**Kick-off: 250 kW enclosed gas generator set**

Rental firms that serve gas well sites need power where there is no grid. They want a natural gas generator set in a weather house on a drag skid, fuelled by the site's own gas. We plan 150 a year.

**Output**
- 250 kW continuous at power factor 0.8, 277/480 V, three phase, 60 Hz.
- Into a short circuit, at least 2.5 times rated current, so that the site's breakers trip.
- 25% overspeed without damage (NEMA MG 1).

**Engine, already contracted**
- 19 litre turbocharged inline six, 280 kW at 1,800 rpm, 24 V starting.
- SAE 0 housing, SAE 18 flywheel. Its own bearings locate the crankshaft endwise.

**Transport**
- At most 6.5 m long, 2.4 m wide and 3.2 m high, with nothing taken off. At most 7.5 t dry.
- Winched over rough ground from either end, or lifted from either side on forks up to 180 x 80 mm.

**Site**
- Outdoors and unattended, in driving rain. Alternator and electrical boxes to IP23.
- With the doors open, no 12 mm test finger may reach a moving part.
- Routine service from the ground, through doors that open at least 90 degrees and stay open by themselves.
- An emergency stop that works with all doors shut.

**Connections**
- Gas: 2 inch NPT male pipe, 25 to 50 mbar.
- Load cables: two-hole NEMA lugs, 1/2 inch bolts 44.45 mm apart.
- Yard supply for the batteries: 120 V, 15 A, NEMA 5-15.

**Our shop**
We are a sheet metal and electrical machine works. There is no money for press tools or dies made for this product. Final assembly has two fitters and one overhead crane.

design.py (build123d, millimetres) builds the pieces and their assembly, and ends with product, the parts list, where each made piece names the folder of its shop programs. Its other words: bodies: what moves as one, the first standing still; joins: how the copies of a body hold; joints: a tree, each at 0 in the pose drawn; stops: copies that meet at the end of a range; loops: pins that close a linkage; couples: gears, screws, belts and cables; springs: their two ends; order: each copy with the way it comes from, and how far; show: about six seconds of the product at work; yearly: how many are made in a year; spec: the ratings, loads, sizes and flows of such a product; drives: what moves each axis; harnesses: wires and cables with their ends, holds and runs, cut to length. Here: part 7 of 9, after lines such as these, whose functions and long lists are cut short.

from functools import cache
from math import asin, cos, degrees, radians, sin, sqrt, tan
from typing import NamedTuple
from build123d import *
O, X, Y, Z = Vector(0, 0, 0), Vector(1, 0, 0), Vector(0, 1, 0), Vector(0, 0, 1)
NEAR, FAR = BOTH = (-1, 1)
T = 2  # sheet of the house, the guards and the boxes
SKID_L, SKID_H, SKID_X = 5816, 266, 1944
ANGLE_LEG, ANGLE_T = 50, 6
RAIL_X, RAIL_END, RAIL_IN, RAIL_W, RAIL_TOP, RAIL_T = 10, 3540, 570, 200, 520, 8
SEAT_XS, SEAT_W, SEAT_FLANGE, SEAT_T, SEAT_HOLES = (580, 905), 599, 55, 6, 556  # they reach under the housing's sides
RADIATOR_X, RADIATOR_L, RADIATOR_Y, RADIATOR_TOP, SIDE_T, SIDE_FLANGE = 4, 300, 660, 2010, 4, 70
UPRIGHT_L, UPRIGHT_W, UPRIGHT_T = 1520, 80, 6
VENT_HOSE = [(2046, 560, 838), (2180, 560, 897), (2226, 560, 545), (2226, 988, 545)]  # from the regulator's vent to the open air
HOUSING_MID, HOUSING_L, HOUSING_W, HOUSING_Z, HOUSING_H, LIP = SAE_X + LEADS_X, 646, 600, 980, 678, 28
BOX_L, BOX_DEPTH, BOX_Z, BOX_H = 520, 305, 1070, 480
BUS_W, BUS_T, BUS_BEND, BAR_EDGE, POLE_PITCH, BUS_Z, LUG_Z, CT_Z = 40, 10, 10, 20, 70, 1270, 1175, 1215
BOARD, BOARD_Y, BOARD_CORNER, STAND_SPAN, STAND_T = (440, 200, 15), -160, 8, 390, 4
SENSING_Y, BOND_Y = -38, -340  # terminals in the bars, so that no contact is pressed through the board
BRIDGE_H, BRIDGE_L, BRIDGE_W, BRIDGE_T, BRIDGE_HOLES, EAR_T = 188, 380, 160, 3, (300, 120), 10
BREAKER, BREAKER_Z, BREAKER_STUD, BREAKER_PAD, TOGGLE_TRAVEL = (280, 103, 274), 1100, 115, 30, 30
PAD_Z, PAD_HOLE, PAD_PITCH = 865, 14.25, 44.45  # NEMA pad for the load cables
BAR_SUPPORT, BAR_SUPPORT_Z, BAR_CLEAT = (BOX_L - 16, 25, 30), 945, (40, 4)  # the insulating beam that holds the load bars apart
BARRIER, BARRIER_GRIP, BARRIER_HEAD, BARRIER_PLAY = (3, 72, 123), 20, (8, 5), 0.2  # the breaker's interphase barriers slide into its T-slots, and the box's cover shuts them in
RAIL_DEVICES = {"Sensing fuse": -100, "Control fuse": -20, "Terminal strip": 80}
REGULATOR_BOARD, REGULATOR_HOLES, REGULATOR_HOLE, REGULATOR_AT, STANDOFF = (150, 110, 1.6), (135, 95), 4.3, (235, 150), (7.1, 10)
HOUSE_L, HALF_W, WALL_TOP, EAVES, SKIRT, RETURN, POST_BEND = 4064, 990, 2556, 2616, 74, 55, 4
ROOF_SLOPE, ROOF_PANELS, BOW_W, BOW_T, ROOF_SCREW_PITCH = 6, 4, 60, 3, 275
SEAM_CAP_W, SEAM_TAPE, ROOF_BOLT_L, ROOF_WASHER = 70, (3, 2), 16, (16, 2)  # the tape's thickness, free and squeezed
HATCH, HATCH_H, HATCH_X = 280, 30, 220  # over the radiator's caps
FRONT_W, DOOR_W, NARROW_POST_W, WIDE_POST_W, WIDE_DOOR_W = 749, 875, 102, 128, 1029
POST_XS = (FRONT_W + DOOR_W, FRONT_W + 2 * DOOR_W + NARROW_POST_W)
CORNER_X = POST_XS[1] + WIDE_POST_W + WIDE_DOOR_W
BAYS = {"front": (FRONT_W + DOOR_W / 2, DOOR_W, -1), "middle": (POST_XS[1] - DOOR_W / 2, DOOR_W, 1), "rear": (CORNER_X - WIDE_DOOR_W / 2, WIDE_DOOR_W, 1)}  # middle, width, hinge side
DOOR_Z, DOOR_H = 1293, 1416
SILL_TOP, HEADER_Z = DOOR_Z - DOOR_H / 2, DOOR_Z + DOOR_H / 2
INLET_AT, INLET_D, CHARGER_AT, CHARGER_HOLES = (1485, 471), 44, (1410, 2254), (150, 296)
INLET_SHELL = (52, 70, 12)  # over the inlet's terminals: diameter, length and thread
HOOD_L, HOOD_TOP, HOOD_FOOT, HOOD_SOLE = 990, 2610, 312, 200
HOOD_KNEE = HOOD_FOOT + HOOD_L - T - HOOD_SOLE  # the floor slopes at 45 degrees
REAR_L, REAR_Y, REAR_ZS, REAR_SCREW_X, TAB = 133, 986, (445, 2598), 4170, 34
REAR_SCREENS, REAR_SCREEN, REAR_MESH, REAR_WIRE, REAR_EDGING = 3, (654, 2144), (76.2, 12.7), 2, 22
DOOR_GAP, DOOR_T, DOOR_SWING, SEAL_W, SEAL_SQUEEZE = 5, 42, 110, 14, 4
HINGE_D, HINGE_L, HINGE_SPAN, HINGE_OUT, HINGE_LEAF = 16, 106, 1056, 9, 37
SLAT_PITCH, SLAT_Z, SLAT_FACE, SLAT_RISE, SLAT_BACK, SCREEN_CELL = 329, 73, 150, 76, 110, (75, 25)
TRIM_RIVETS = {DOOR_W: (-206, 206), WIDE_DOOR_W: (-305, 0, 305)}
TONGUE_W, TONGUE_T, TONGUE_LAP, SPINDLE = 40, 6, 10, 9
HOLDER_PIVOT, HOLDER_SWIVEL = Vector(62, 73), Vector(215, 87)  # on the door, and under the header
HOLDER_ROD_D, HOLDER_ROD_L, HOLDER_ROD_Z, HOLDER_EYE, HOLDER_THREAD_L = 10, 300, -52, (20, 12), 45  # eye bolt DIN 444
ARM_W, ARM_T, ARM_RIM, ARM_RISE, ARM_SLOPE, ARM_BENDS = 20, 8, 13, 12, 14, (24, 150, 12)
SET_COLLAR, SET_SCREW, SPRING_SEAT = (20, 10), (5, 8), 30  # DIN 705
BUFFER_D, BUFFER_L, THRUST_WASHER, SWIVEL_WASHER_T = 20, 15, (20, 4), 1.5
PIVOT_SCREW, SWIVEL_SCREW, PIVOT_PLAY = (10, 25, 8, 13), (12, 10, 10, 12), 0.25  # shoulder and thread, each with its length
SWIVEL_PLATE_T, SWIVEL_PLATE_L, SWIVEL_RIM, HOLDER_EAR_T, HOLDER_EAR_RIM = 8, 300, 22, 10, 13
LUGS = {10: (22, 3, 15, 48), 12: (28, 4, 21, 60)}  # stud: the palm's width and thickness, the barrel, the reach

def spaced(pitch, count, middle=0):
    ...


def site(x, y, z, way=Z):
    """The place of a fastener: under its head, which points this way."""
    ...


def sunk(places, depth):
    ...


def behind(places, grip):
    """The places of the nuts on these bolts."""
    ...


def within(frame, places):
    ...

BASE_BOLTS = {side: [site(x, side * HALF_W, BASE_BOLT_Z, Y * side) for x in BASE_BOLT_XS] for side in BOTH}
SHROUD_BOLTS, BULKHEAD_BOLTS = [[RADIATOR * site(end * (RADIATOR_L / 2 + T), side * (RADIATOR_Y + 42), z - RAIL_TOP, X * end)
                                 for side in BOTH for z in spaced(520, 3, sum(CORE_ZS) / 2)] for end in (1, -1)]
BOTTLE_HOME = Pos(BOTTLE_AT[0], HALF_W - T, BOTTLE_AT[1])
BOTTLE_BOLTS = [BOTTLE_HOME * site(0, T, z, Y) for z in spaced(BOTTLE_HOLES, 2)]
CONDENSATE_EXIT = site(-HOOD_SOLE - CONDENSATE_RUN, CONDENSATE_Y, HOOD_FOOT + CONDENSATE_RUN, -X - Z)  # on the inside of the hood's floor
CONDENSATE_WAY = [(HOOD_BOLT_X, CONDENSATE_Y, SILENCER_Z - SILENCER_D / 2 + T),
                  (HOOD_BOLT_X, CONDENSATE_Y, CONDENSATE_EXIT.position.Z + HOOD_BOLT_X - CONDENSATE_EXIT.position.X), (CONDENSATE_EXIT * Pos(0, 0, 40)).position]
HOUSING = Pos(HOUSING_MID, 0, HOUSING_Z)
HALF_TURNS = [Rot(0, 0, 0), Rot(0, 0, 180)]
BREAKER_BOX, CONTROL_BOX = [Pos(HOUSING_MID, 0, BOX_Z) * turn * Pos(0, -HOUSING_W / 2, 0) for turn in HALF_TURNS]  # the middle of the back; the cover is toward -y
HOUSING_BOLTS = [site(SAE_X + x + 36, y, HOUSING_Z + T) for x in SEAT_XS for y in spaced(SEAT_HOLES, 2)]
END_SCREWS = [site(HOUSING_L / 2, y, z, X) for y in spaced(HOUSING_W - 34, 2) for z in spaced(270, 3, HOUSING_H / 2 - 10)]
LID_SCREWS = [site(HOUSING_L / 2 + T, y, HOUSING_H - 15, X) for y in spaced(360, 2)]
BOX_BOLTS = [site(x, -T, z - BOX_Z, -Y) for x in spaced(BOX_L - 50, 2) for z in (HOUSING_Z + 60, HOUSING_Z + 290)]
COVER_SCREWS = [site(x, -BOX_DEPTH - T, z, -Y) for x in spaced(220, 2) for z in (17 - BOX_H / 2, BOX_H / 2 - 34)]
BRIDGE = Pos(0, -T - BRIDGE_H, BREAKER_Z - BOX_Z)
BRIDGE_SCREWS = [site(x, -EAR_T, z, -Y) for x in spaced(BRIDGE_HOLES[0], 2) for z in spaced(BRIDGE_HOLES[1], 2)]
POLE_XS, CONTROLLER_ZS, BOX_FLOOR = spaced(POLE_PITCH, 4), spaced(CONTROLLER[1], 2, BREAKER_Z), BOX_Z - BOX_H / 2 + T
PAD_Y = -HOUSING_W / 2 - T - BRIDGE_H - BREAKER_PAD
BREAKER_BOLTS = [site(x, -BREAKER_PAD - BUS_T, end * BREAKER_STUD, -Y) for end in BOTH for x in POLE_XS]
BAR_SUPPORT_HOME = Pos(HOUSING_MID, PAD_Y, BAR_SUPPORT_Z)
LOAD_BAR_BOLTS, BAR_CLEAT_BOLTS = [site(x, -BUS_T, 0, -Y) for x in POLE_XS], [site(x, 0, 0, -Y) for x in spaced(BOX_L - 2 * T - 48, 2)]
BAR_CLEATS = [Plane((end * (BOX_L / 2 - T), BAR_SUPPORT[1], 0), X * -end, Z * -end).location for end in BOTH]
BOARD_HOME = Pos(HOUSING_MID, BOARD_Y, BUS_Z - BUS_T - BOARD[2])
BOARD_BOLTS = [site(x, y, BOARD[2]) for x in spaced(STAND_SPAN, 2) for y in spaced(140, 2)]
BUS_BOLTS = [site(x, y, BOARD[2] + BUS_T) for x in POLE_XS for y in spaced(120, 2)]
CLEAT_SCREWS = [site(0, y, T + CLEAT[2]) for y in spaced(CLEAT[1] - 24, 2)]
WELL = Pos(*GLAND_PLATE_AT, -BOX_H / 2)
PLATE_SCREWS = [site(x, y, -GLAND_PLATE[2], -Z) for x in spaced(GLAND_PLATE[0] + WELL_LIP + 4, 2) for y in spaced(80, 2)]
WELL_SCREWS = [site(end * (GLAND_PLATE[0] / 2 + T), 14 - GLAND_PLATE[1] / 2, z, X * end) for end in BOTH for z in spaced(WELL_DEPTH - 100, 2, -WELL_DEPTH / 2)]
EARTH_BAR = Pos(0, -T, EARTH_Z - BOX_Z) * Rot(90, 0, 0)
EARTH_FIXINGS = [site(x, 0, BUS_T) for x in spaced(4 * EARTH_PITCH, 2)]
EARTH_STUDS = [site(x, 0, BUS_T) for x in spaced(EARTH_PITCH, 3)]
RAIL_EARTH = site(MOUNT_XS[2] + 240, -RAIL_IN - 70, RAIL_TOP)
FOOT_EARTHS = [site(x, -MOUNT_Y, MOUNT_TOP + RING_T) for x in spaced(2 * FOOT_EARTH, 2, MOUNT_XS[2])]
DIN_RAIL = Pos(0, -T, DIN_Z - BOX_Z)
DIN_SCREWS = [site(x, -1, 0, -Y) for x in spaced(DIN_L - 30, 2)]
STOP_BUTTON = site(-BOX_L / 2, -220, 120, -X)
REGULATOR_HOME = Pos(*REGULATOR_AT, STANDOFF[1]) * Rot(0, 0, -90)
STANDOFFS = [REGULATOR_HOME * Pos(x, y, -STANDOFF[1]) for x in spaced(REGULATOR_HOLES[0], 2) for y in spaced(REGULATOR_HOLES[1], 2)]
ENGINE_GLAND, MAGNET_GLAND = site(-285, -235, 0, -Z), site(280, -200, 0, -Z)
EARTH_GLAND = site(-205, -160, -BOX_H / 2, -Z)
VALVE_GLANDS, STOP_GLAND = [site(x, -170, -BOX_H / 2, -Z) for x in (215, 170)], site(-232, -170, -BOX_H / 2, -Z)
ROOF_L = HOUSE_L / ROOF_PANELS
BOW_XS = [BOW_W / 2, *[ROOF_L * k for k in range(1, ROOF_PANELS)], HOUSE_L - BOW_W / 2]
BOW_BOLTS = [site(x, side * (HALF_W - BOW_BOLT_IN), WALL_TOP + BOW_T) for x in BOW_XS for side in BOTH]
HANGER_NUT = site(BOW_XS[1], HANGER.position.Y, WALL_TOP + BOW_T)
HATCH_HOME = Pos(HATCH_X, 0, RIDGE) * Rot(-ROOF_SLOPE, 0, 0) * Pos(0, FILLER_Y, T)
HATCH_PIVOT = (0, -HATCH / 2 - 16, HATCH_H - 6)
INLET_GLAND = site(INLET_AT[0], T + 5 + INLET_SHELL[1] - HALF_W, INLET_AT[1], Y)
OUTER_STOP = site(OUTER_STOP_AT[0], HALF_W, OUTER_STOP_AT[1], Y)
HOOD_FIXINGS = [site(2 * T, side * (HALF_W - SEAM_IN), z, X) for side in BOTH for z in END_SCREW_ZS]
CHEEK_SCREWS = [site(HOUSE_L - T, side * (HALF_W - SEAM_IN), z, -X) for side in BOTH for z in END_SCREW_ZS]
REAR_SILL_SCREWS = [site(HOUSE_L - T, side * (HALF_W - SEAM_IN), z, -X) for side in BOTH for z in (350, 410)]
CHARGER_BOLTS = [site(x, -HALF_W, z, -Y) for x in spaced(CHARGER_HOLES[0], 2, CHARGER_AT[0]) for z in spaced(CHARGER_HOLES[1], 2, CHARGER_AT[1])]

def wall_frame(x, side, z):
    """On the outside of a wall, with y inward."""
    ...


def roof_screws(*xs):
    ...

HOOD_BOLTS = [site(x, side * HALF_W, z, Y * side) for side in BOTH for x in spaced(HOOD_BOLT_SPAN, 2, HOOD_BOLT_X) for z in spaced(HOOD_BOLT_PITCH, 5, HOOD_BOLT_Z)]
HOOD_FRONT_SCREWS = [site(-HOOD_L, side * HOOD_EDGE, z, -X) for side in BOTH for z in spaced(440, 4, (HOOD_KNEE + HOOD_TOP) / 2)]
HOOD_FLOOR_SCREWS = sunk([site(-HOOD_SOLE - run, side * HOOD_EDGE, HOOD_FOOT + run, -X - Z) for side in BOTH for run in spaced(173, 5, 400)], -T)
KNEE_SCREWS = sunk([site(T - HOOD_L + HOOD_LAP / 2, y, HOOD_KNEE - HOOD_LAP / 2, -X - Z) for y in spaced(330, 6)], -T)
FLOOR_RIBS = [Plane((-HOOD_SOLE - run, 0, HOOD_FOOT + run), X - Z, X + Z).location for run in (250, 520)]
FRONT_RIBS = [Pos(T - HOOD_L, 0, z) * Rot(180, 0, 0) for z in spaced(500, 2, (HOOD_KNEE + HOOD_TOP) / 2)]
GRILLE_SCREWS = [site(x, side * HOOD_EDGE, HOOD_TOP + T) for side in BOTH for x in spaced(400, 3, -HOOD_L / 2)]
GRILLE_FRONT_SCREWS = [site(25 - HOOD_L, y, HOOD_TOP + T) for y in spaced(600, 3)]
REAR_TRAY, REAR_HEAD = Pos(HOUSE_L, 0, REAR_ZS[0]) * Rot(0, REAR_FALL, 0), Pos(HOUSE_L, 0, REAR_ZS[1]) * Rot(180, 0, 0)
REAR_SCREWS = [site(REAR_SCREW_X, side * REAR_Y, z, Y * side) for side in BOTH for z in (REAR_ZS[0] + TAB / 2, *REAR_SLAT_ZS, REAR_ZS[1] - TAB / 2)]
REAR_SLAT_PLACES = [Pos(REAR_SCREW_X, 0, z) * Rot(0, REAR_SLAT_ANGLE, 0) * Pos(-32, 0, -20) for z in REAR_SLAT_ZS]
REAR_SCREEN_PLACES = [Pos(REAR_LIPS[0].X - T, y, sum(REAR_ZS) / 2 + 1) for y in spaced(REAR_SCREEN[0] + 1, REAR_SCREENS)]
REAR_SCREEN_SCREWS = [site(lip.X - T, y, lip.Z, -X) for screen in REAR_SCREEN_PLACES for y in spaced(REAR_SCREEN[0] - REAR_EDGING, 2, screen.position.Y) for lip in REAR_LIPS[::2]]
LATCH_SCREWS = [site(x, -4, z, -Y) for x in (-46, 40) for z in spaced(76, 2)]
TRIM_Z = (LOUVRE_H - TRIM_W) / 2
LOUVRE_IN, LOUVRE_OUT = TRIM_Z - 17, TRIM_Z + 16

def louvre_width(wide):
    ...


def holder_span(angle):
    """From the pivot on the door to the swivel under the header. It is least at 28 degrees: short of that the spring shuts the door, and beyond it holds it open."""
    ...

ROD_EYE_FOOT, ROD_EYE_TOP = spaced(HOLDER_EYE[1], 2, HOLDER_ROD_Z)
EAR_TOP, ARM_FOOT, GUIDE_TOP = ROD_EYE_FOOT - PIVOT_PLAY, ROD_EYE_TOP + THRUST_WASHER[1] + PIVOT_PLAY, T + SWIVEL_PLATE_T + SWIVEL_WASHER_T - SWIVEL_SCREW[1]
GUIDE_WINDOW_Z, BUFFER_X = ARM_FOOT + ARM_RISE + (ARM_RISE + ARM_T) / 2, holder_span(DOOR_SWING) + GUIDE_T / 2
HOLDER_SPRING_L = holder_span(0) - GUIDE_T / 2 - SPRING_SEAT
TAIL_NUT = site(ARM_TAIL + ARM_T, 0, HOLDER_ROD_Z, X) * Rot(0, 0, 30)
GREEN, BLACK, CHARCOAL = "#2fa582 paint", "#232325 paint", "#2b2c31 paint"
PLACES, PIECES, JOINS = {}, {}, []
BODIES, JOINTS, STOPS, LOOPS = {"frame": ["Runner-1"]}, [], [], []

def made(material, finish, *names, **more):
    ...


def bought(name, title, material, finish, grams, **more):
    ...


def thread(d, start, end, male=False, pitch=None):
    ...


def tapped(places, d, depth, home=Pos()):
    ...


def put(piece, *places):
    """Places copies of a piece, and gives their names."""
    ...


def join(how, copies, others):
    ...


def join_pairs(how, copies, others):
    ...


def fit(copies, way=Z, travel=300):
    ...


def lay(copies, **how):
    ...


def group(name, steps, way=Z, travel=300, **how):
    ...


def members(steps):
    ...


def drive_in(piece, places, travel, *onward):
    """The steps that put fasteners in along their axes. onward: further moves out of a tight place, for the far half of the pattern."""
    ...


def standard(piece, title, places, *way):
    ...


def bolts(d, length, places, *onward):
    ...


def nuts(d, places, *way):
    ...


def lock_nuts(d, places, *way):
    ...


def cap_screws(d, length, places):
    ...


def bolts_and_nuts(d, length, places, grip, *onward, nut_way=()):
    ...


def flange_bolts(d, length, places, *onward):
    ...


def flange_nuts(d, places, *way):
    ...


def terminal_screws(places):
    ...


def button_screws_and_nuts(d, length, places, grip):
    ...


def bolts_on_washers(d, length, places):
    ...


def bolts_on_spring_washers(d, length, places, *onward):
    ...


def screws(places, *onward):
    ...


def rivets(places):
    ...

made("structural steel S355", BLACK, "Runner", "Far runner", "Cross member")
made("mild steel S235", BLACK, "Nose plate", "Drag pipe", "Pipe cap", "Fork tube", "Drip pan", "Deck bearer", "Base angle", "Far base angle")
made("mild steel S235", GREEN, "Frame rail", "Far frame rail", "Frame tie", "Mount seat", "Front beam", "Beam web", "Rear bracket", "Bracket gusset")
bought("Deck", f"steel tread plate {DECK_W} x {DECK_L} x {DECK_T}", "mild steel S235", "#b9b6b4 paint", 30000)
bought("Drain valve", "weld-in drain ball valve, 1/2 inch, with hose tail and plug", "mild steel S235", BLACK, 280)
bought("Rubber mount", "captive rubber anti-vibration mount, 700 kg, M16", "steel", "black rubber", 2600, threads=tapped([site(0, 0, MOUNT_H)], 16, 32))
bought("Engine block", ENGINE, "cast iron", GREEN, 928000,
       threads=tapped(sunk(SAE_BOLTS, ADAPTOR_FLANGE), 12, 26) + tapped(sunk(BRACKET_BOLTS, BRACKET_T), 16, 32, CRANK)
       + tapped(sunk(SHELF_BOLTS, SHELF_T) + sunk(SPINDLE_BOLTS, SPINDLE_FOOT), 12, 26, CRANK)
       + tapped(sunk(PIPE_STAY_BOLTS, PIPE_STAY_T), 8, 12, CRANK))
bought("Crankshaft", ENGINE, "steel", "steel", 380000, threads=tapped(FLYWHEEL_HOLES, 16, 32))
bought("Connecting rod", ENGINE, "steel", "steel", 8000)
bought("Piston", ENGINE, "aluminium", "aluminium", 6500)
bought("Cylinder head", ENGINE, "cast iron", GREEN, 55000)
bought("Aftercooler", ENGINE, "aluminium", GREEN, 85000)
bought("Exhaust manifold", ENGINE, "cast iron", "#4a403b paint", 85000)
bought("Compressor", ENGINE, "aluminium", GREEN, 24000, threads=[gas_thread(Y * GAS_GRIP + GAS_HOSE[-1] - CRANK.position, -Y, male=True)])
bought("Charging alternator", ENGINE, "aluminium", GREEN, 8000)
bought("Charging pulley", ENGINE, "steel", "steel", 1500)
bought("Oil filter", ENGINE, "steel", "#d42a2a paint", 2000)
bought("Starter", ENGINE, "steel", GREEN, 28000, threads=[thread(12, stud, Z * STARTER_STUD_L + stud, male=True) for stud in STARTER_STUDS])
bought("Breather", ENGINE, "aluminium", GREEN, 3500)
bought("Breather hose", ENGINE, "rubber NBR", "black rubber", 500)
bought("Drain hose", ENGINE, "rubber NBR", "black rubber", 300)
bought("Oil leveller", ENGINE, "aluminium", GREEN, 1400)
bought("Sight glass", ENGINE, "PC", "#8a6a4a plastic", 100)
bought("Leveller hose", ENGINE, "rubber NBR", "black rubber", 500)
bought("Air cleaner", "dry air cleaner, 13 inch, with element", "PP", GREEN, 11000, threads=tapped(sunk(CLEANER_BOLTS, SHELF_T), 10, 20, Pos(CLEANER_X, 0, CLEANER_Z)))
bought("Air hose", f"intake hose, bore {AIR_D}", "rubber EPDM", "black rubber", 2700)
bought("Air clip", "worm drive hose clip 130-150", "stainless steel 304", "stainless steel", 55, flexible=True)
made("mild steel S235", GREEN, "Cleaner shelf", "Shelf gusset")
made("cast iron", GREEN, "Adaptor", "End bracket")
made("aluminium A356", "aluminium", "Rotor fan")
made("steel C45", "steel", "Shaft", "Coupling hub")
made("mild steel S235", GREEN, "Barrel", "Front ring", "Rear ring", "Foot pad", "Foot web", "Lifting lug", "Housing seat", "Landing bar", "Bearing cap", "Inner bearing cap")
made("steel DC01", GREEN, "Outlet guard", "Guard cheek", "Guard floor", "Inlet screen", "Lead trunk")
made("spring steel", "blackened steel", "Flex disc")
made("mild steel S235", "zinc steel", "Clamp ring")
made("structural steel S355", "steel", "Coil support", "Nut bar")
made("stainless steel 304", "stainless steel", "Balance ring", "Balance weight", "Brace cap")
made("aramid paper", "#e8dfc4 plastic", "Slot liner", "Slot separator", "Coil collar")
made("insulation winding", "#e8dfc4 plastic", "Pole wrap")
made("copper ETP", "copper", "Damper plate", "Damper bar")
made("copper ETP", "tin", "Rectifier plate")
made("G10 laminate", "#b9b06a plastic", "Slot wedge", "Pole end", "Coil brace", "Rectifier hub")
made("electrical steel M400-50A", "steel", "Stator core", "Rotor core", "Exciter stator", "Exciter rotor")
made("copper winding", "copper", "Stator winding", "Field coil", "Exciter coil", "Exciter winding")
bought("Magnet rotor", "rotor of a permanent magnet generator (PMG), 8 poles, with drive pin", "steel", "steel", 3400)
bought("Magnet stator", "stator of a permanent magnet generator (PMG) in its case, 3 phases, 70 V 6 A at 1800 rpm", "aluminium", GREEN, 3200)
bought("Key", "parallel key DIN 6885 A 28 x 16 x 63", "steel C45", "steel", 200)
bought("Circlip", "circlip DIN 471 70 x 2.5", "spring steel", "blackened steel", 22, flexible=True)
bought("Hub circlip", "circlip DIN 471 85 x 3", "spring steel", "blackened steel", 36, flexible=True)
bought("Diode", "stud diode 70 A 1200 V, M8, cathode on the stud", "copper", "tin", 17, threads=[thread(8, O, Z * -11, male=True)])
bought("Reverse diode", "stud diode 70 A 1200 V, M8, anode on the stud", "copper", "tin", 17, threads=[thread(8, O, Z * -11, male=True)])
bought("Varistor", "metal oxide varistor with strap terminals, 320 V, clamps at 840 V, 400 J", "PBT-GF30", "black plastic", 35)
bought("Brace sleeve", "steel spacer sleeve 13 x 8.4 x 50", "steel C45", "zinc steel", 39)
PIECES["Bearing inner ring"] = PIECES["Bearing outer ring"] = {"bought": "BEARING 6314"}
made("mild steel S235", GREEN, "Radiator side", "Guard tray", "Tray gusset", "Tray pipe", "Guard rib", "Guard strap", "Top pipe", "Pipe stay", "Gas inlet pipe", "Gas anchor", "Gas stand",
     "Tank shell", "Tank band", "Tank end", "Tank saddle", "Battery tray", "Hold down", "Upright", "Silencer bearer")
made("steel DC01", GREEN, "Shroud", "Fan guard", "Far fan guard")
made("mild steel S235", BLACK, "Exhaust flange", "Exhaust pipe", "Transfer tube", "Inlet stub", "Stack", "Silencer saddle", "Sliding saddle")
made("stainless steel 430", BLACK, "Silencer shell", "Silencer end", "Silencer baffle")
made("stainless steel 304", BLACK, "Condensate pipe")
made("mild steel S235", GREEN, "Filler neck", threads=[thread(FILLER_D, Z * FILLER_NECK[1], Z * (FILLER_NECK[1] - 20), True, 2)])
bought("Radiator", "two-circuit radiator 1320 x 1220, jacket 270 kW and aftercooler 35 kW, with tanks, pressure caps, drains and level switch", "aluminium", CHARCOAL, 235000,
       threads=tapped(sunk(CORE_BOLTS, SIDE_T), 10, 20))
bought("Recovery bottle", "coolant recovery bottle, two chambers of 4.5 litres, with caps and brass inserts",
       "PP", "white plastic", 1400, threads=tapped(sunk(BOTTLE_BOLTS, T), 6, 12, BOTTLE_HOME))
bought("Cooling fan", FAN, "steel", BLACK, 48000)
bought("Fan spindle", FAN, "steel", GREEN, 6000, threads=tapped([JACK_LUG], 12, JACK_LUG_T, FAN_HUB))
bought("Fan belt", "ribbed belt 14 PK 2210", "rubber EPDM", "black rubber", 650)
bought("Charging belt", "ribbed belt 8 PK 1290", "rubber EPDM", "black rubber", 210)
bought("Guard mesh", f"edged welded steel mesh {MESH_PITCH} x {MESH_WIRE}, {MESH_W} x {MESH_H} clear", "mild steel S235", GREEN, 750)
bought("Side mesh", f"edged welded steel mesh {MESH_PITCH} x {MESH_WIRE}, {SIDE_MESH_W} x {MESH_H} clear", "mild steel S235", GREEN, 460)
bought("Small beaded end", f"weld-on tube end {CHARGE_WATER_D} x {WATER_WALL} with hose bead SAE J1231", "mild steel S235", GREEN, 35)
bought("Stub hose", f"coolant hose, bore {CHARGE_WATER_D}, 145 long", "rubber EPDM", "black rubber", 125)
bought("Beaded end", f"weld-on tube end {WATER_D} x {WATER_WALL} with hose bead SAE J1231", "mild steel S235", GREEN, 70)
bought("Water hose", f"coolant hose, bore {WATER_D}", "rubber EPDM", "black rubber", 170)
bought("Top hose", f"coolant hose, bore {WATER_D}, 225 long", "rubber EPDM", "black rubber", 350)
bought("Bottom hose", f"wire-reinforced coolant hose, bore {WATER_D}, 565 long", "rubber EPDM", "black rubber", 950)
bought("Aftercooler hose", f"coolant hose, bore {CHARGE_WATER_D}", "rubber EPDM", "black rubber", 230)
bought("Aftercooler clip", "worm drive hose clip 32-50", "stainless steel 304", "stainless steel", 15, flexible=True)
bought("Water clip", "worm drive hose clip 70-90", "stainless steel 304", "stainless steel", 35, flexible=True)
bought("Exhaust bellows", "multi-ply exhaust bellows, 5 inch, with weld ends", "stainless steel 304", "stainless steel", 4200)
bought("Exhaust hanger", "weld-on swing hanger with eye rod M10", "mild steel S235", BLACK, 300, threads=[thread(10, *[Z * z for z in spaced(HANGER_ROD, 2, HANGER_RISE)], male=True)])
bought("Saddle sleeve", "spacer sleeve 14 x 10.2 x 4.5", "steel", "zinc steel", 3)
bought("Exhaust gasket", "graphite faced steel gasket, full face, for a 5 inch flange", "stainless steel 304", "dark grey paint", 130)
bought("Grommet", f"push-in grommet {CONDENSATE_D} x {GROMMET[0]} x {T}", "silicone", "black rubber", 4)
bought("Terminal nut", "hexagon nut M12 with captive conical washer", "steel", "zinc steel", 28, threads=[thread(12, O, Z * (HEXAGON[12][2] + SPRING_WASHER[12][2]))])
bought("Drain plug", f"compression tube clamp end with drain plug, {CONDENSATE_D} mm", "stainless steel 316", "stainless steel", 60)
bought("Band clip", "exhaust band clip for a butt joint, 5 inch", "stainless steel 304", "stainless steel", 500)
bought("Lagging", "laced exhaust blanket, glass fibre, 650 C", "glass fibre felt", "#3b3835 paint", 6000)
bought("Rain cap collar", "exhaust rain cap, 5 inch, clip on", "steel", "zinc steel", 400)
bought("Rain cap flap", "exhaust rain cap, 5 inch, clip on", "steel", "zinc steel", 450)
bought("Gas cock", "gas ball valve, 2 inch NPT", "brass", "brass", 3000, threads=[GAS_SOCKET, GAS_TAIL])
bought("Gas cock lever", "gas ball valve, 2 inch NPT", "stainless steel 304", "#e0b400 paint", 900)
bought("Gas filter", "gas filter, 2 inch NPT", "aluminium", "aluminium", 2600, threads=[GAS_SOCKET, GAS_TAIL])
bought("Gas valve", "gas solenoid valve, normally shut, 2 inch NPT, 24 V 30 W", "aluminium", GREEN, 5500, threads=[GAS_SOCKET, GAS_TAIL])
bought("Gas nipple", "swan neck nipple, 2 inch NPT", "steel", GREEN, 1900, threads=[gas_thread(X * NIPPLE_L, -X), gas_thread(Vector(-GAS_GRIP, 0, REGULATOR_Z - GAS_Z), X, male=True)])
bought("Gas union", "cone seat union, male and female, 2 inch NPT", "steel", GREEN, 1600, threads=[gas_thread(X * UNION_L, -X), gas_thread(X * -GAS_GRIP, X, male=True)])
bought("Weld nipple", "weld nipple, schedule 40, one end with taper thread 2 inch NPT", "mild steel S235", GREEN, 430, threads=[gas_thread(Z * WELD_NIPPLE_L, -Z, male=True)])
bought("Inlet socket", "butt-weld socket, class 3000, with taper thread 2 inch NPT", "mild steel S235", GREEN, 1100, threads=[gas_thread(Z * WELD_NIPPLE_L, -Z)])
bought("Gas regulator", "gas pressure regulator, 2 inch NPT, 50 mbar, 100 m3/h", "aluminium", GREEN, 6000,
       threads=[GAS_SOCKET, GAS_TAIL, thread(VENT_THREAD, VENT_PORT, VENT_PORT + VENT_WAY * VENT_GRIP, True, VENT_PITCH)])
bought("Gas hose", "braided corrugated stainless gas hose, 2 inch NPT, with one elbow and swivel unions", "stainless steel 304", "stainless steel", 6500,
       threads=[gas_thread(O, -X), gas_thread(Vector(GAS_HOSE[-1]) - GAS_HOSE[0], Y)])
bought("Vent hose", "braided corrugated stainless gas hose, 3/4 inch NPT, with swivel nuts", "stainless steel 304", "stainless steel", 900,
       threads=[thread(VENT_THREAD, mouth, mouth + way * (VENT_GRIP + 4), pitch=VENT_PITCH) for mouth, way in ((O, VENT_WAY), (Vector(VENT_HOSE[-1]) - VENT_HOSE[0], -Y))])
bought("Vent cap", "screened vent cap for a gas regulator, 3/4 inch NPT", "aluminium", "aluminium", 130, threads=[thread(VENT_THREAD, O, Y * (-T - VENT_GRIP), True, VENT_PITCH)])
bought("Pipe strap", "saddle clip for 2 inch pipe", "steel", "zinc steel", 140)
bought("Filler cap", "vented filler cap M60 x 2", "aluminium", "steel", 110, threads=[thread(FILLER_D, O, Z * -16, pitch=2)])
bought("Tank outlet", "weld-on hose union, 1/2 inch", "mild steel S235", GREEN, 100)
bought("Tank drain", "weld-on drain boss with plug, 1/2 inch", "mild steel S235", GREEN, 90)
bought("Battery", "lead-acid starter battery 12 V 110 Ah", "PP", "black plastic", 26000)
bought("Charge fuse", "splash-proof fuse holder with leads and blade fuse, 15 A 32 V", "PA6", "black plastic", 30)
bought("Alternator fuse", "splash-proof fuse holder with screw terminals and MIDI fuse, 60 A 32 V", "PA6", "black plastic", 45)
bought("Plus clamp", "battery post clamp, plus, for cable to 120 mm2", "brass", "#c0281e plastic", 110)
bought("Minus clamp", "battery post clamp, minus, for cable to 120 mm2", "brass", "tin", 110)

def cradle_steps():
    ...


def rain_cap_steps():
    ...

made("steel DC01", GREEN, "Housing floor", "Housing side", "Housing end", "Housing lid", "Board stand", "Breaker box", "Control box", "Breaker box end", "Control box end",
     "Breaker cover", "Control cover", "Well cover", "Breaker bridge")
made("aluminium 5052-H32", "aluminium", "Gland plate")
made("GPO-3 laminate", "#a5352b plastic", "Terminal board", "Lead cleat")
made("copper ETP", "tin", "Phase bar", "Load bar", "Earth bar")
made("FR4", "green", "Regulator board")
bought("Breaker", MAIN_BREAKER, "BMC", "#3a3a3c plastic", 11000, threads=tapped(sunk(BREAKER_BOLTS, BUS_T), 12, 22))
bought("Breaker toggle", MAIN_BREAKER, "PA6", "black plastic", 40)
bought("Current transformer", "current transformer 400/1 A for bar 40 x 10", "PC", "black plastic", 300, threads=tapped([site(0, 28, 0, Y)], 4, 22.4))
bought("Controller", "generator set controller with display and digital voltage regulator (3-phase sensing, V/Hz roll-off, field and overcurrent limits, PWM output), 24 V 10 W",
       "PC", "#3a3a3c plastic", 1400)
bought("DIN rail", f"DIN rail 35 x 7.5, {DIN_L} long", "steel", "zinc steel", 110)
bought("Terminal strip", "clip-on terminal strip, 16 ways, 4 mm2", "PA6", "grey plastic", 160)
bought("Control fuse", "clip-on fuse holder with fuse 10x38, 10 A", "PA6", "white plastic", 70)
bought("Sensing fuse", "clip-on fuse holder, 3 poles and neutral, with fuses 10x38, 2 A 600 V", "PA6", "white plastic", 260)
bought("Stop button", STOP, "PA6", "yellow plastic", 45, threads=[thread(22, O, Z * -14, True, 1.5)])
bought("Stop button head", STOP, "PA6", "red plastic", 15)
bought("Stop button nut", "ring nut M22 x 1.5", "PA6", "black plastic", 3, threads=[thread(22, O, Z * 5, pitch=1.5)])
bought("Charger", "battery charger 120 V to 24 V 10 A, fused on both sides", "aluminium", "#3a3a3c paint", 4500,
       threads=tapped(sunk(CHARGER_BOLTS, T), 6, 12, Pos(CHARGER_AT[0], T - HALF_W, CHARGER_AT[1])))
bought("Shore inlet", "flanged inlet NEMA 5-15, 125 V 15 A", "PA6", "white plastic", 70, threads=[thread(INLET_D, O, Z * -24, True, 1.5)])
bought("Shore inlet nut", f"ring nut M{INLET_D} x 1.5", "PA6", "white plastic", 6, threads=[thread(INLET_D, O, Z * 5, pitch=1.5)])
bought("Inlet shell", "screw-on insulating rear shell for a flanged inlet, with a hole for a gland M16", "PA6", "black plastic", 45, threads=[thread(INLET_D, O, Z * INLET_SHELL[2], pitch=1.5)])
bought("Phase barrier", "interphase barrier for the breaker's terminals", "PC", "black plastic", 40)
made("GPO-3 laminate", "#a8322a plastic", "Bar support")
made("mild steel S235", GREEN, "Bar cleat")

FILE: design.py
PIECES["Standoff"] = {"bought": "STANDOFF M4x10"}


def glands(d, places):
    bought(f"Gland M{d}", f"cable gland M{d} x 1.5", "PA6", "black plastic", d, threads=[thread(d, O, Z * -10, True, 1.5)])
    bought(f"Gland nut M{d}", f"lock nut M{d} x 1.5", "PA6", "black plastic", 4, threads=[thread(d, O, Z * 5, pitch=1.5)])
    return drive_in(f"Gland M{d}", places, 15) + drive_in(f"Gland nut M{d}", behind(places, T), 45)


def housing_steps():
    floor, sides = put("Housing floor", HOUSING), put("Housing side", *[HOUSING * turn * Pos(0, -HOUSING_W / 2, 0) for turn in HALF_TURNS])
    stands = put("Board stand", *[HOUSING * Pos(0, BOARD_Y, T) * turn * Pos(STAND_SPAN / 2, 0, 0) for turn in HALF_TURNS])
    standoffs = put("Standoff", *within(HOUSING, STANDOFFS))
    join("weld", sides + stands, floor)
    join("press", standoffs, floor)
    shell = lay(floor) + fit(standoffs, -Z, 20) + fit(stands) + fit(sides[:1], -Y) + fit(sides[1:], Y) + glands(32, [HOUSING * ENGINE_GLAND]) + glands(16, [HOUSING * MAGNET_GLAND])
    shell += FITTINGS[floor[0]] + FITTINGS[sides[1]]
    bars = (lay(put("Terminal board", BOARD_HOME)) + fit(put("Phase bar", *[Pos(HOUSING_MID + x, 0, BUS_Z) for x in POLE_XS]))
            + bolts(8, 40, within(BOARD_HOME, BUS_BOLTS)) + flange_nuts(8, behind(within(BOARD_HOME, BUS_BOLTS), BOARD[2] + BUS_T), 20)
            + terminal_screws([site(HOUSING_MID + x, SENSING_Y, BUS_Z) for x in POLE_XS]))
    bond = [site(HOUSING_MID + POLE_XS[3], BOND_Y, BUS_Z - BUS_T - LUGS[10][1], -Z)]
    transformers, grip = [Pos(HOUSING_MID + x, 0, CT_Z) for x in POLE_XS[:3]], BUS_T + 2 * LUGS[12][1]
    studs = [site(HOUSING_MID + x, grip / 2, LUG_Z, Y) for x in POLE_XS]
    return (group("terminal housing", shell) + flange_bolts(10, 25, HOUSING_BOLTS) + flange_nuts(10, behind(HOUSING_BOLTS, T + SEAT_T), 19, Y * 350)
            + fit(put("Lead cleat", HOUSING * Pos(0, 0, T)), Z, 800) + screws(within(HOUSING, CLEAT_SCREWS))
            + fit(put("Regulator board", HOUSING * REGULATOR_HOME), Z, 800) + cap_screws(4, 8, sunk(within(HOUSING, STANDOFFS), -STANDOFF[1] - REGULATOR_BOARD[2]))
            + group("bars", bars, path=[Z * 5, Y * 250, Z * 700]) + bolts_and_nuts(8, 30, within(BOARD_HOME, BOARD_BOLTS), BOARD[2] + STAND_T, nut_way=[Y * 50, Z * 700])
            + lay(put("Current transformer", *transformers), path=[Z * -90, Y * 100, Z * 700]) + cap_screws(4, 25, [place * site(0, BUS_T / 2 + 25, 0, Y) for place in transformers])
            + [step for k in range(4) for step in CABLE_ENDS[f"Phase bar-{k + 1}"]] + bolts_on_spring_washers(12, 35, studs) + nuts(12, behind(studs, grip), 20)
            + bolts_on_spring_washers(10, 30, bond) + flange_nuts(10, behind(bond, LUGS[10][1] + BUS_T), 20))


def box_steps(frame, piece, end_pieces):
    """A box with its ends and its bridge, welded up."""
    shell, bridge, along = put(piece, frame), put("Breaker bridge", frame * BRIDGE), frame.x_axis.direction
    ends = [copy for end, x in zip(end_pieces, (-BOX_L / 2, BOX_L / 2 - T)) for copy in put(end, frame * Pos(x, 0, 0))]
    join("weld", ends + bridge, shell)
    return lay(shell) + FITTINGS.get(shell[0], []) + fit(bridge, -frame.y_axis.direction, 400) + fit(ends[:1], -along) + fit(ends[1:], along)


def bridge_screws(seat):
    places = within(seat, BRIDGE_SCREWS)
    return cap_screws(5, 20, places) + lock_nuts(5, behind(places, EAR_T + BRIDGE_T), 40)


def support_bolts(places, t):
    """Through the load bars' support and what lies on it, which is t thick."""
    places = within(BAR_SUPPORT_HOME, places)
    return flange_bolts(8, 50, places) + flange_nuts(8, behind(places, BAR_SUPPORT[1] + t), 25)


def breaker_steps():
    seat, earth, well = BREAKER_BOX * BRIDGE, BREAKER_BOX * EARTH_BAR, BREAKER_BOX * WELL
    fixings, studs, cleats = within(earth, EARTH_FIXINGS), within(earth, EARTH_STUDS[::2]), put("Bar cleat", *within(BAR_SUPPORT_HOME, BAR_CLEATS))
    barriers = put("Phase barrier", *[seat * Pos(x, -BREAKER[1], BARRIER_GRIP - BREAKER[2] / 2) for x in spaced(POLE_PITCH, 3)])
    join_pairs("weld", cleats, ["Breaker box end-1", "Breaker box end-2"])
    over_lip = {"at": (HOUSING_MID, PAD_Y - BUS_T, PAD_Z - BAR_EDGE), "axis": X, "angle": 45}
    box = (box_steps(BREAKER_BOX, "Breaker box", ["Breaker box end"] * 2) + fit(cleats + put("Earth bar", earth), -Y, 400) + CABLE_ENDS["Earth bar-1"]
           + bolts_on_spring_washers(10, 30, fixings + sunk(studs, -LUGS[10][1])) + flange_nuts(10, behind(fixings + studs, BUS_T + T), 20) + glands(20, [BREAKER_BOX * EARTH_GLAND])
           + fit(put("Gland plate", well), -Z) + screws(within(well, PLATE_SCREWS)))
    for side, turn in zip(BOTH, HALF_TURNS):
        box += fit(put("Well cover", well * turn), Y * side, 100) + screws(within(well * turn, WELL_SCREWS))
    knob = seat * Pos(0, -BREAKER[1], TOGGLE_TRAVEL / 2)
    BODIES["breaker"] = put("Breaker toggle", knob)
    pair = BODIES["breaker"] + put("Breaker", seat)
    JOINTS.append({"name": "breaker", "type": "slide", "on": "frame", "moves": "breaker", "at": knob.position, "axis": -Z, "range": [0, TOGGLE_TRAVEL], "holds_by": pair})
    STOPS.extend({"joint": "breaker", "at": at, "between": pair} for at in (0, TOGGLE_TRAVEL))
    return (CABLE_ENDS["Foot pad-1"] + CABLE_ENDS["Frame rail-1"] + bolts_on_spring_washers(10, 20, sunk(FOOT_EARTHS, -LUGS[10][1]), Z * 150)
            + bolts_on_spring_washers(10, 30, sunk([RAIL_EARTH], -LUGS[10][1]), Z * 150) + flange_nuts(10, behind([RAIL_EARTH], RAIL_T), 20)
            + group("breaker box", box, -Y, 400) + bolts_and_nuts(8, 16, within(BREAKER_BOX, BOX_BOLTS), 2 * T, Z * -30)
            + lay(pair, path=[Z * -60, Y * -300]) + bridge_screws(seat)
            + fit(put("Bar support", BAR_SUPPORT_HOME), -Y) + support_bolts(BAR_CLEAT_BOLTS, BAR_CLEAT[1])
            + lay(put("Load bar", *[seat * Pos(x, -BREAKER_PAD, -BREAKER_STUD) for x in POLE_XS]), turn=over_lip, path=[Z * 20, Y * -300]) + bolts_on_spring_washers(12, 30, within(seat, BREAKER_BOLTS))
            + support_bolts(LOAD_BAR_BOLTS, BUS_T) + fit(barriers, -Y))


def stop_steps(name, button):
    out = button.z_axis.direction
    BODIES[name] = put("Stop button head", button)
    pair = BODIES[name] + put("Stop button", button)
    JOINTS.append({"name": name, "type": "slide", "on": "frame", "moves": name, "at": button.position, "axis": -out, "range": [0, 4], "holds_by": pair})
    STOPS.extend({"joint": name, "at": at, "between": pair} for at in (0, 4))
    return fit(pair, out, 80) + drive_in("Stop button nut", behind([button], T), 55)


def control_steps():
    seat, rail_place = CONTROL_BOX * BRIDGE, CONTROL_BOX * DIN_RAIL
    rail = put("DIN rail", rail_place)
    devices = [copy for piece, x in RAIL_DEVICES.items() for copy in put(piece, rail_place * Pos(x, 0, 0))]
    join("clamp", devices, rail)
    box = (box_steps(CONTROL_BOX, "Control box", ["Control box end", "Breaker box end"]) + group("control rail", lay(rail) + fit(devices, X, 400), Y, 400)
           + screws(within(rail_place, DIN_SCREWS)) + glands(16, within(CONTROL_BOX, VALVE_GLANDS + [STOP_GLAND])) + stop_steps("stop button", CONTROL_BOX * STOP_BUTTON))
    return (group("control box", box, Y, 400) + bolts_and_nuts(8, 16, within(CONTROL_BOX, BOX_BOLTS), 2 * T, Z * -30)
            + fit(put("Controller", seat), Y) + bridge_screws(seat))


def cover_steps():
    steps = []
    for turn, frame, cover, end in zip(HALF_TURNS, (BREAKER_BOX, CONTROL_BOX), ("Breaker cover", "Control cover"), (1, -1)):
        steps += fit(put(cover, frame * Pos(0, -BOX_DEPTH, 0)), Y * -end, 100) + screws(within(frame, COVER_SCREWS))
        steps += fit(put("Housing end", HOUSING * turn * Pos(HOUSING_L / 2, 0, 0)), X * end, 100) + screws(within(HOUSING * turn, END_SCREWS))
    return steps + fit(put("Housing lid", HOUSING * Pos(0, 0, HOUSING_H))) + screws([HOUSING * turn * screw for turn in HALF_TURNS for screw in LID_SCREWS])


def shore_steps():
    inlet = Plane((INLET_AT[0], -HALF_W, INLET_AT[1]), X, -Y).location
    return (FITTINGS["Narrow post-1"] + fit(put("Charger", Pos(CHARGER_AT[0], T - HALF_W, CHARGER_AT[1])), Y, 200) + bolts_on_washers(6, 16, CHARGER_BOLTS)
            + drive_in("Shore inlet", [inlet], 60) + drive_in("Shore inlet nut", behind([inlet], T), 60)
            + group("inlet shell", lay(put("Inlet shell", *sunk([INLET_GLAND], INLET_SHELL[1]))) + glands(16, [INLET_GLAND]), Y, 60))


# House and doors. The seams of roof and walls are caulked with polyurethane, which is not drawn
made("steel DC01", GREEN, "Front panel", "Far front panel", "Narrow post", "Wide post", "Corner panel", "Far corner panel", "Sill", "Inlet sill", "Cable sill", "Vent sill", "Wide sill",
     "Charger header", "Header", "Wide header", "Roof panel", "Front roof panel", "Bulkhead", "Hood side", "Far hood side", "Hood rim", "Hood front", "Hood floor", "Outlet grille",
     "Rear sill", "Rear cheek", "Far rear cheek", "Rear plate", "Rear tray", "Seam cap", "Solid door", "Louvre door", "Wide louvre door", "Door corner", "Louvre cheek")
made("mild steel S235", GREEN, "Roof bow", "Hood nut plate", "Hood rib", "Swivel plate", "Door gusset", "Holder ear")
made("steel DC01", CHARCOAL, "Rear slat", "Slat", "Wide slat", "Sill slat", "Wide sill slat", "Louvre head", "Wide louvre head", "Louvre trim", "Wide louvre trim")
made("mild steel S235", "zinc steel", "Holder arm", "Holder guide", "Nut plate")
made("spring steel", "zinc steel", "Holder spring")
made("structural steel S355", "zinc steel", "Latch tongue")
LATCH = "recessed T-handle quarter-turn latch with detent and key lock"
bought("Latch housing", LATCH, "zinc", "black plastic", 380)
bought("Latch handle", LATCH, "zinc", "black plastic", 160, threads=tapped([site(0, RETURN + TONGUE_T - 0.3, 0, Y)], 6, 15.7))
bought("Latch lock", LATCH, "zinc", "chrome", 3)
ROOF_HATCH = f"weld-on roof hatch {HATCH} x {HATCH}, with gasket, torque hinge and catch"
bought("Hatch frame", ROOF_HATCH, "mild steel S235", GREEN, 1000)
bought("Hatch lid", ROOF_HATCH, "aluminium", GREEN, 600)

bought("Rear screen", f"edged galvanised welded mesh, 3 x 1/2 inch, {REAR_SCREEN[0]} x {REAR_SCREEN[1]}", "steel", "zinc steel", 4900)
bought("Seam tape", f"self-adhesive closed-cell EPDM sealing tape {SEAM_CAP_W} x {SEAM_TAPE[0]}", "foam", "black rubber", 60)
bought("Roof bolt", f"flange bolt M6x{ROOF_BOLT_L} with captive bonded EPDM sealing washer", "stainless steel 304", "stainless steel", 8,
       threads=[thread(6, O, Z * (ROOF_WASHER[1] - ROOF_BOLT_L), male=True)])
bought("Hinge pin", "weld-on lift-off hinge 16 x 106, pin half", "mild steel S235", GREEN, 160)
bought("Hinge socket", "weld-on lift-off hinge 16 x 106, socket half", "mild steel S235", GREEN, 120)
bought("Door seal", "self-adhesive EPDM bulb door seal, 4.6 m", "rubber EPDM", "black rubber", 600)
bought("Wide door seal", "self-adhesive EPDM bulb door seal, 4.9 m", "rubber EPDM", "black rubber", 640)
bought("Holder rod", f"eye bolt DIN 444 M{HOLDER_ROD_D}x{HOLDER_ROD_L}, grade 8.8", "steel", "zinc steel", 200,
       threads=[thread(HOLDER_ROD_D, *[Vector(HOLDER_ROD_L - back, 0, HOLDER_ROD_Z) for back in (HOLDER_THREAD_L, 0)], male=True)])
bought("Set collar", f"set collar DIN 705 A{HOLDER_ROD_D}", "steel", "zinc steel", 18, threads=[thread(SET_SCREW[0], Z * -SET_COLLAR[0] / 2, Z * -HOLDER_ROD_D / 2)])
bought("Holder buffer", f"rubber ring buffer {BUFFER_D} x {BUFFER_L} for a rod of {HOLDER_ROD_D}", "rubber EPDM", "black rubber", 4)
bought("Thrust washer", f"nylon spacer washer {PIVOT_SCREW[0]} x {THRUST_WASHER[0]} x {THRUST_WASHER[1]}", "PA6", "black plastic", 1)
bought("Swivel washer", f"bronze thrust washer {SWIVEL_SCREW[0]} x {THRUST_WASHER[0]} x {SWIVEL_WASHER_T}", "phosphor bronze", "brass", 3)
for screw_name, (shoulder_d, shoulder_l, screw_d, screw_l) in {"Pivot screw": PIVOT_SCREW, "Swivel screw": SWIVEL_SCREW}.items():
    bought(screw_name, f"socket shoulder screw {shoulder_d} x {shoulder_l}, M{screw_d}, grade 12.9", "steel", "zinc steel", 32,
           threads=[thread(screw_d, Z * -shoulder_l, Z * (-shoulder_l - screw_l), male=True)])
SIDE_NAMES = {NEAR: "near", FAR: "far"}
SILLS = {NEAR: ("Inlet sill", "Sill", "Cable sill"), FAR: ("Sill", "Vent sill", "Wide sill")}
HEADERS = {NEAR: ("Charger header", "Header", "Wide header"), FAR: ("Header", "Header", "Wide header")}
JAMBS, SPRINGS, INBOARD = {}, [], Y * -60


def doorway(bay, side):
    """The frame of a door's opening, the sign of x at its hinges, and their distance from its middle."""
    middle, wide, hinged = BAYS[bay]
    return wall_frame(middle, side, DOOR_Z), -side * hinged, (wide - DOOR_GAP) / 2


def hinge_places(bay, side):
    frame, hand, reach = doorway(bay, side)
    return [frame * Pos(hand * reach, -HINGE_OUT, z) for z in spaced(HINGE_SPAN, 2)]


def holder_place(bay, side, spot):
    """A place under the header, by its distances from the hinge."""
    frame, hand, reach = doorway(bay, side)
    return frame * Pos(hand * (reach - spot.X), spot.Y - HINGE_OUT, DOOR_H / 2)


def wall_steps(side):
    ends = [Pos(x, side * HALF_W, SKID_H) for x in (FRONT_W / 2, (CORNER_X + HOUSE_L) / 2)]
    posts = (put("Front panel" if side == NEAR else "Far front panel", ends[0]) + put("Narrow post", wall_frame(POST_XS[0] + NARROW_POST_W / 2, side, SKID_H))
             + put("Wide post", wall_frame(POST_XS[1] + WIDE_POST_W / 2, side, SKID_H)) + put("Corner panel" if side == NEAR else "Far corner panel", ends[1]))
    out = Y * side
    steps, infill = fit(posts[1:2], out), []
    for k, (bay, (middle, wide, hinged)) in enumerate(BAYS.items()):
        frame, hand, reach = doorway(bay, side)
        post, pins = [posts[k + (hinged > 0)]], put("Hinge pin", *hinge_places(bay, side))
        low, high = put(SILLS[side][k], wall_frame(middle, side, SKID_H)), put(HEADERS[side][k], wall_frame(middle, side, HEADER_Z))
        swivel = put("Swivel plate", holder_place(bay, side, O) * Pos(0, 0, T + SWIVEL_PLATE_T * (hand > 0)) * Rot(0, 90 + 90 * hand, 0))
        JAMBS[bay, side] = posts[k:k + 2] + low + high
        join_pairs("weld", pins + swivel, post * 2 + high)
        steps += group(f"{SIDE_NAMES[side]} {bay} post", lay(post) + fit(pins, out), out)
        infill += fit(low, out) + group(f"{SIDE_NAMES[side]} {bay} header", lay(high) + fit(swivel, -out), out)
    return steps + infill + bolts_and_nuts(8, 20, BASE_BOLTS[side], T + ANGLE_T)


def bulkhead_steps():
    return fit(put("Bulkhead", Pos(T, 0, SKID_H)), -X) + bolts_and_nuts(8, 20, BULKHEAD_BOLTS, T + SIDE_T)


def hood_steps():
    """The hood is built round the silencer. It is slung by the silencer's bearers through its open top, and bolted to the house."""
    steps = cradle_steps()
    for side, piece in zip(BOTH, ("Hood side", "Far hood side")):
        panel = put(piece, Pos(0, side * HALF_W, HOOD_FOOT))
        nut_plates = put("Hood nut plate", *behind([bolt for bolt in HOOD_FIXINGS if bolt.position.Y * side > 0], 3 * T))
        join("weld", nut_plates, panel)
        steps += group(piece.lower(), lay(panel) + fit(nut_plates, -X, 50), Y * side)
    steps += flange_bolts(10, 25, HOOD_BOLTS) + lock_nuts(10, behind(HOOD_BOLTS, T + UPRIGHT_T), 60)
    for piece, home, places, way, fixings in (("Hood front", Pos(-HOOD_L, 0, HOOD_KNEE), FRONT_RIBS, -X, HOOD_FRONT_SCREWS),
                                              ("Hood floor", Pos(0, 0, HOOD_FOOT), FLOOR_RIBS, (-X - Z).normalized(), HOOD_FLOOR_SCREWS + KNEE_SCREWS)):
        panel, ribs = put(piece, home), put("Hood rib", *places)
        join("weld", ribs, panel)
        steps += group(piece.lower(), lay(panel) + fit(ribs, -way), way) + screws(fixings)
    plug = drive_in("Drain plug", [site(*CONDENSATE_WAY[-1], -X - Z)], 30)
    join("clamp", members(plug), ["Condensate pipe-1"])
    steps += drive_in("Grommet", [CONDENSATE_EXIT], 50) + plug
    return (group("hood", steps, -X, 1200) + flange_bolts(10, 25, HOOD_FIXINGS, INBOARD)
            + fit(put("Hood rim", *[wall_frame(-HOOD_L / 2, side, HOOD_TOP) for side in BOTH])) + fit(put("Outlet grille", Pos(-HOOD_L / 2, 0, HOOD_TOP)))
            + screws(GRILLE_SCREWS + GRILLE_FRONT_SCREWS) + rain_cap_steps())


def far_wall_steps():
    """What the far wall carries."""
    return (fit(put("Recovery bottle", BOTTLE_HOME), -Y, 100) + bolts_on_washers(6, 16, BOTTLE_BOLTS) + fit(put("Vent cap", Pos(VENT_HOSE[-1]) * Pos(0, T, 0)), Y, 40)
            + FITTINGS["Far corner panel-1"] + stop_steps("outer stop button", OUTER_STOP))


def rear_steps():
    louvre = (lay(put("Rear slat", *REAR_SLAT_PLACES)) + fit(put("Rear screen", *REAR_SCREEN_PLACES), -X) + screws(REAR_SCREEN_SCREWS)
              + fit(put("Rear cheek", Pos(HOUSE_L, -REAR_Y, REAR_ZS[0])), -Y) + fit(put("Rear tray", REAR_TRAY), -Z) + fit(put("Rear plate", REAR_HEAD))
              + fit(put("Far rear cheek", Pos(HOUSE_L, REAR_Y, REAR_ZS[0])), Y) + screws(REAR_SCREWS))
    return fit(put("Rear sill", Pos(HOUSE_L, 0, SKID_H)), X) + group("rear louvre", louvre, X) + screws(REAR_SILL_SCREWS + CHEEK_SCREWS, INBOARD, X * -100)


def bow_steps():
    """The exhaust hanger's nuts are set so that it takes the pipe's weight off the bellows."""
    return (flange_nuts(10, behind([HANGER_NUT], BOW_T), -60) + fit(put("Roof bow", *[Pos(x, 0, WALL_TOP) * Rot(0, 0, 180 * (x > BOW_W)) for x in BOW_XS]))
            + drive_in("Nut plate", behind(BOW_BOLTS, BOW_T + T), 30, INBOARD * 2) + flange_bolts(8, 16, BOW_BOLTS[:2], X * 60) + flange_bolts(8, 16, BOW_BOLTS[2:], X * -60) + flange_nuts(10, [HANGER_NUT], 32, X * -100))


def roof_steps():
    middles = spaced(ROOF_L, ROOF_PANELS, HOUSE_L / 2)
    front, frame, BODIES["hatch"] = put("Front roof panel", Pos(middles[0], 0, EAVES)), put("Hatch frame", HATCH_HOME), put("Hatch lid", HATCH_HOME)
    pair = BODIES["hatch"] + frame
    join("weld", frame, front)
    JOINTS.append({"name": "hatch", "type": "hinge", "on": "frame", "moves": "hatch", "at": (HATCH_HOME * Pos(HATCH_PIVOT)).position, "axis": X, "range": [0, 120], "holds_by": pair})
    STOPS.extend({"joint": "hatch", "at": at, "between": pair} for at in (0, 120))
    tapes, caps = (put(piece, *[Pos(x, 0, EAVES) for x in BOW_XS[1:-1]]) for piece in ("Seam tape", "Seam cap"))
    join_pairs("glue", tapes, caps)
    first, *seams, last = [x for middle in middles for x in spaced(ROOF_L - BOW_W / 2, 2, middle)]
    return (group("front roof", lay(front) + fit(pair)) + fit(put("Roof panel", *[Pos(x, 0, EAVES) for x in middles[1:]])) + fit(tapes) + fit(caps)
            + drive_in("Roof bolt", roof_screws(first, last) + sunk(roof_screws(*seams), -SEAM_TAPE[1] - T), ROOF_BOLT_L + 3))


def louvre_steps(name, frame, wide, inward):
    named = lambda piece: piece if wide == DOOR_W else "Wide " + piece.lower()
    cheeks = put("Louvre cheek", *[frame * Pos(x - T / 2, 0, 0) for x in spaced(louvre_width(wide) + T, 2)])
    blades = (put(named("Slat"), *[frame * Pos(0, 0, z) for z in spaced(SLAT_PITCH, 3, SLAT_Z)])
              + put(named("Sill slat"), frame * Pos(0, 0, -LOUVRE_IN)) + put(named("Louvre head"), frame * Pos(0, 0, LOUVRE_IN)))
    trims = put(named("Louvre trim"), *[frame * Pos(0, -T, end * TRIM_Z) for end in BOTH])
    join("weld", blades, cheeks)
    along = frame.x_axis.direction
    return (group(name + " louvre", lay(cheeks[:1]) + fit(blades, along) + fit(cheeks[1:], along), inward) + fit(trims, -inward)
            + rivets([frame * site(x, -T, end * TRIM_Z, -Y) for x in TRIM_RIVETS[wide] for end in BOTH]))


def latch_steps(name, place, inward):
    housing, handle, lock = put("Latch housing", place), put("Latch handle", place), put("Latch lock", place * Pos(55, -6, 0))
    cam = fit(put("Latch tongue", place * Pos(0, RETURN, 0)), inward, 80) + bolts_on_washers(6, 16, [place * site(0, RETURN + TONGUE_T, 0, Y)])
    BODIES[name + " latch"] = handle + members(cam)
    JOINTS.append({"name": name + " latch", "type": "hinge", "on": name + " door", "moves": name + " latch", "at": place.position + inward * 30, "axis": -inward,
                   "range": [0, 90], "holds_by": handle + housing})
    STOPS.extend({"joint": name + " latch", "at": at, "between": handle + housing} for at in (0, 90))
    return fit(housing + handle + lock, -inward, 100) + button_screws_and_nuts(5, 16, within(place, LATCH_SCREWS), 4 + T) + cam


def holder_steps(name, bay, side):
    """The holder is put together on the bench, and hung between door and header on two shoulder screws. Its spring, past centre, keeps the door at either stop."""
    pivot, swivel = (holder_place(bay, side, spot).position for spot in (HOLDER_PIVOT, HOLDER_SWIVEL))
    along, inward = (swivel - pivot).normalized(), Y * -side
    home, hung = (Plane(spot, along, Z).location for spot in (pivot, swivel))
    on_rod = lambda x: home * Pos(x, 0, HOLDER_ROD_Z)
    seat = on_rod(SPRING_SEAT - SET_COLLAR[1] / 2)
    guide, spring = put("Holder guide", hung), put("Holder spring", on_rod(SPRING_SEAT) * Rot(0, 90, 0))
    rod, buffer = put("Holder rod", home), put("Holder buffer", on_rod(BUFFER_X))
    join("press", rod, buffer)
    bench = (lay(put("Holder arm", home)) + lay(guide, path=[Z * -ARM_RISE, along * -300]) + fit(put("Set collar", seat), -Z, 60) + fit(spring + buffer, -Z, 60)
             + nuts(HOLDER_ROD_D, behind([home * TAIL_NUT], ARM_T), 0, Z * -60) + fit(rod, -along, HOLDER_ROD_L + 20) + lock_nuts(HOLDER_ROD_D, [home * TAIL_NUT], 30)
             + standard("Set screw", "ISO4026 M{}x{}".format(*SET_SCREW), [seat * site(0, 0, -HOLDER_ROD_D / 2 - SET_SCREW[1], -Z)], 12))
    at_door = fit(put("Thrust washer", home * Pos(0, 0, ROD_EYE_TOP)), inward, 60) + drive_in("Pivot screw", [home * Pos(0, 0, EAR_TOP + PIVOT_SCREW[1])], 42, inward * 60)
    at_header = fit(put("Swivel washer", hung * Pos(0, 0, T + SWIVEL_PLATE_T)), Z, 30) + drive_in("Swivel screw", [hung * Pos(0, 0, GUIDE_TOP + SWIVEL_SCREW[1])], 30)
    BODIES[name + " door"] += members(at_door)
    BODIES[name + " holder"], BODIES[name + " guide"] = [copy for copy in members(bench) if copy not in guide], guide + members(at_header)
    JOINTS.append({"name": name + " holder", "type": "hinge", "on": name + " door", "moves": name + " holder", "at": on_rod(0).position, "axis": Z})
    JOINTS.append({"name": name + " guide", "type": "slide", "on": name + " holder", "moves": name + " guide", "at": on_rod(holder_span(0)).position, "axis": along,
                   "range": [HOLDER_SWIVEL.length - HOLDER_PIVOT.length - holder_span(0), holder_span(DOOR_SWING) - holder_span(0)], "after": {name + " latch": 90}})
    LOOPS.append({"between": [name + " guide", "frame"], "at": swivel + Z * (T + SWIVEL_PLATE_T / 2), "axis": Z})
    SPRINGS.append({"copy": spring[0], "from": [name + " holder", on_rod(SPRING_SEAT).position], "to": [name + " guide", on_rod(SPRING_SEAT + HOLDER_SPRING_L).position]})
    STOPS.append({"joint": name + " door", "at": DOOR_SWING, "between": buffer + guide})
    return group(name + " holder", bench, inward, 100) + at_door + at_header
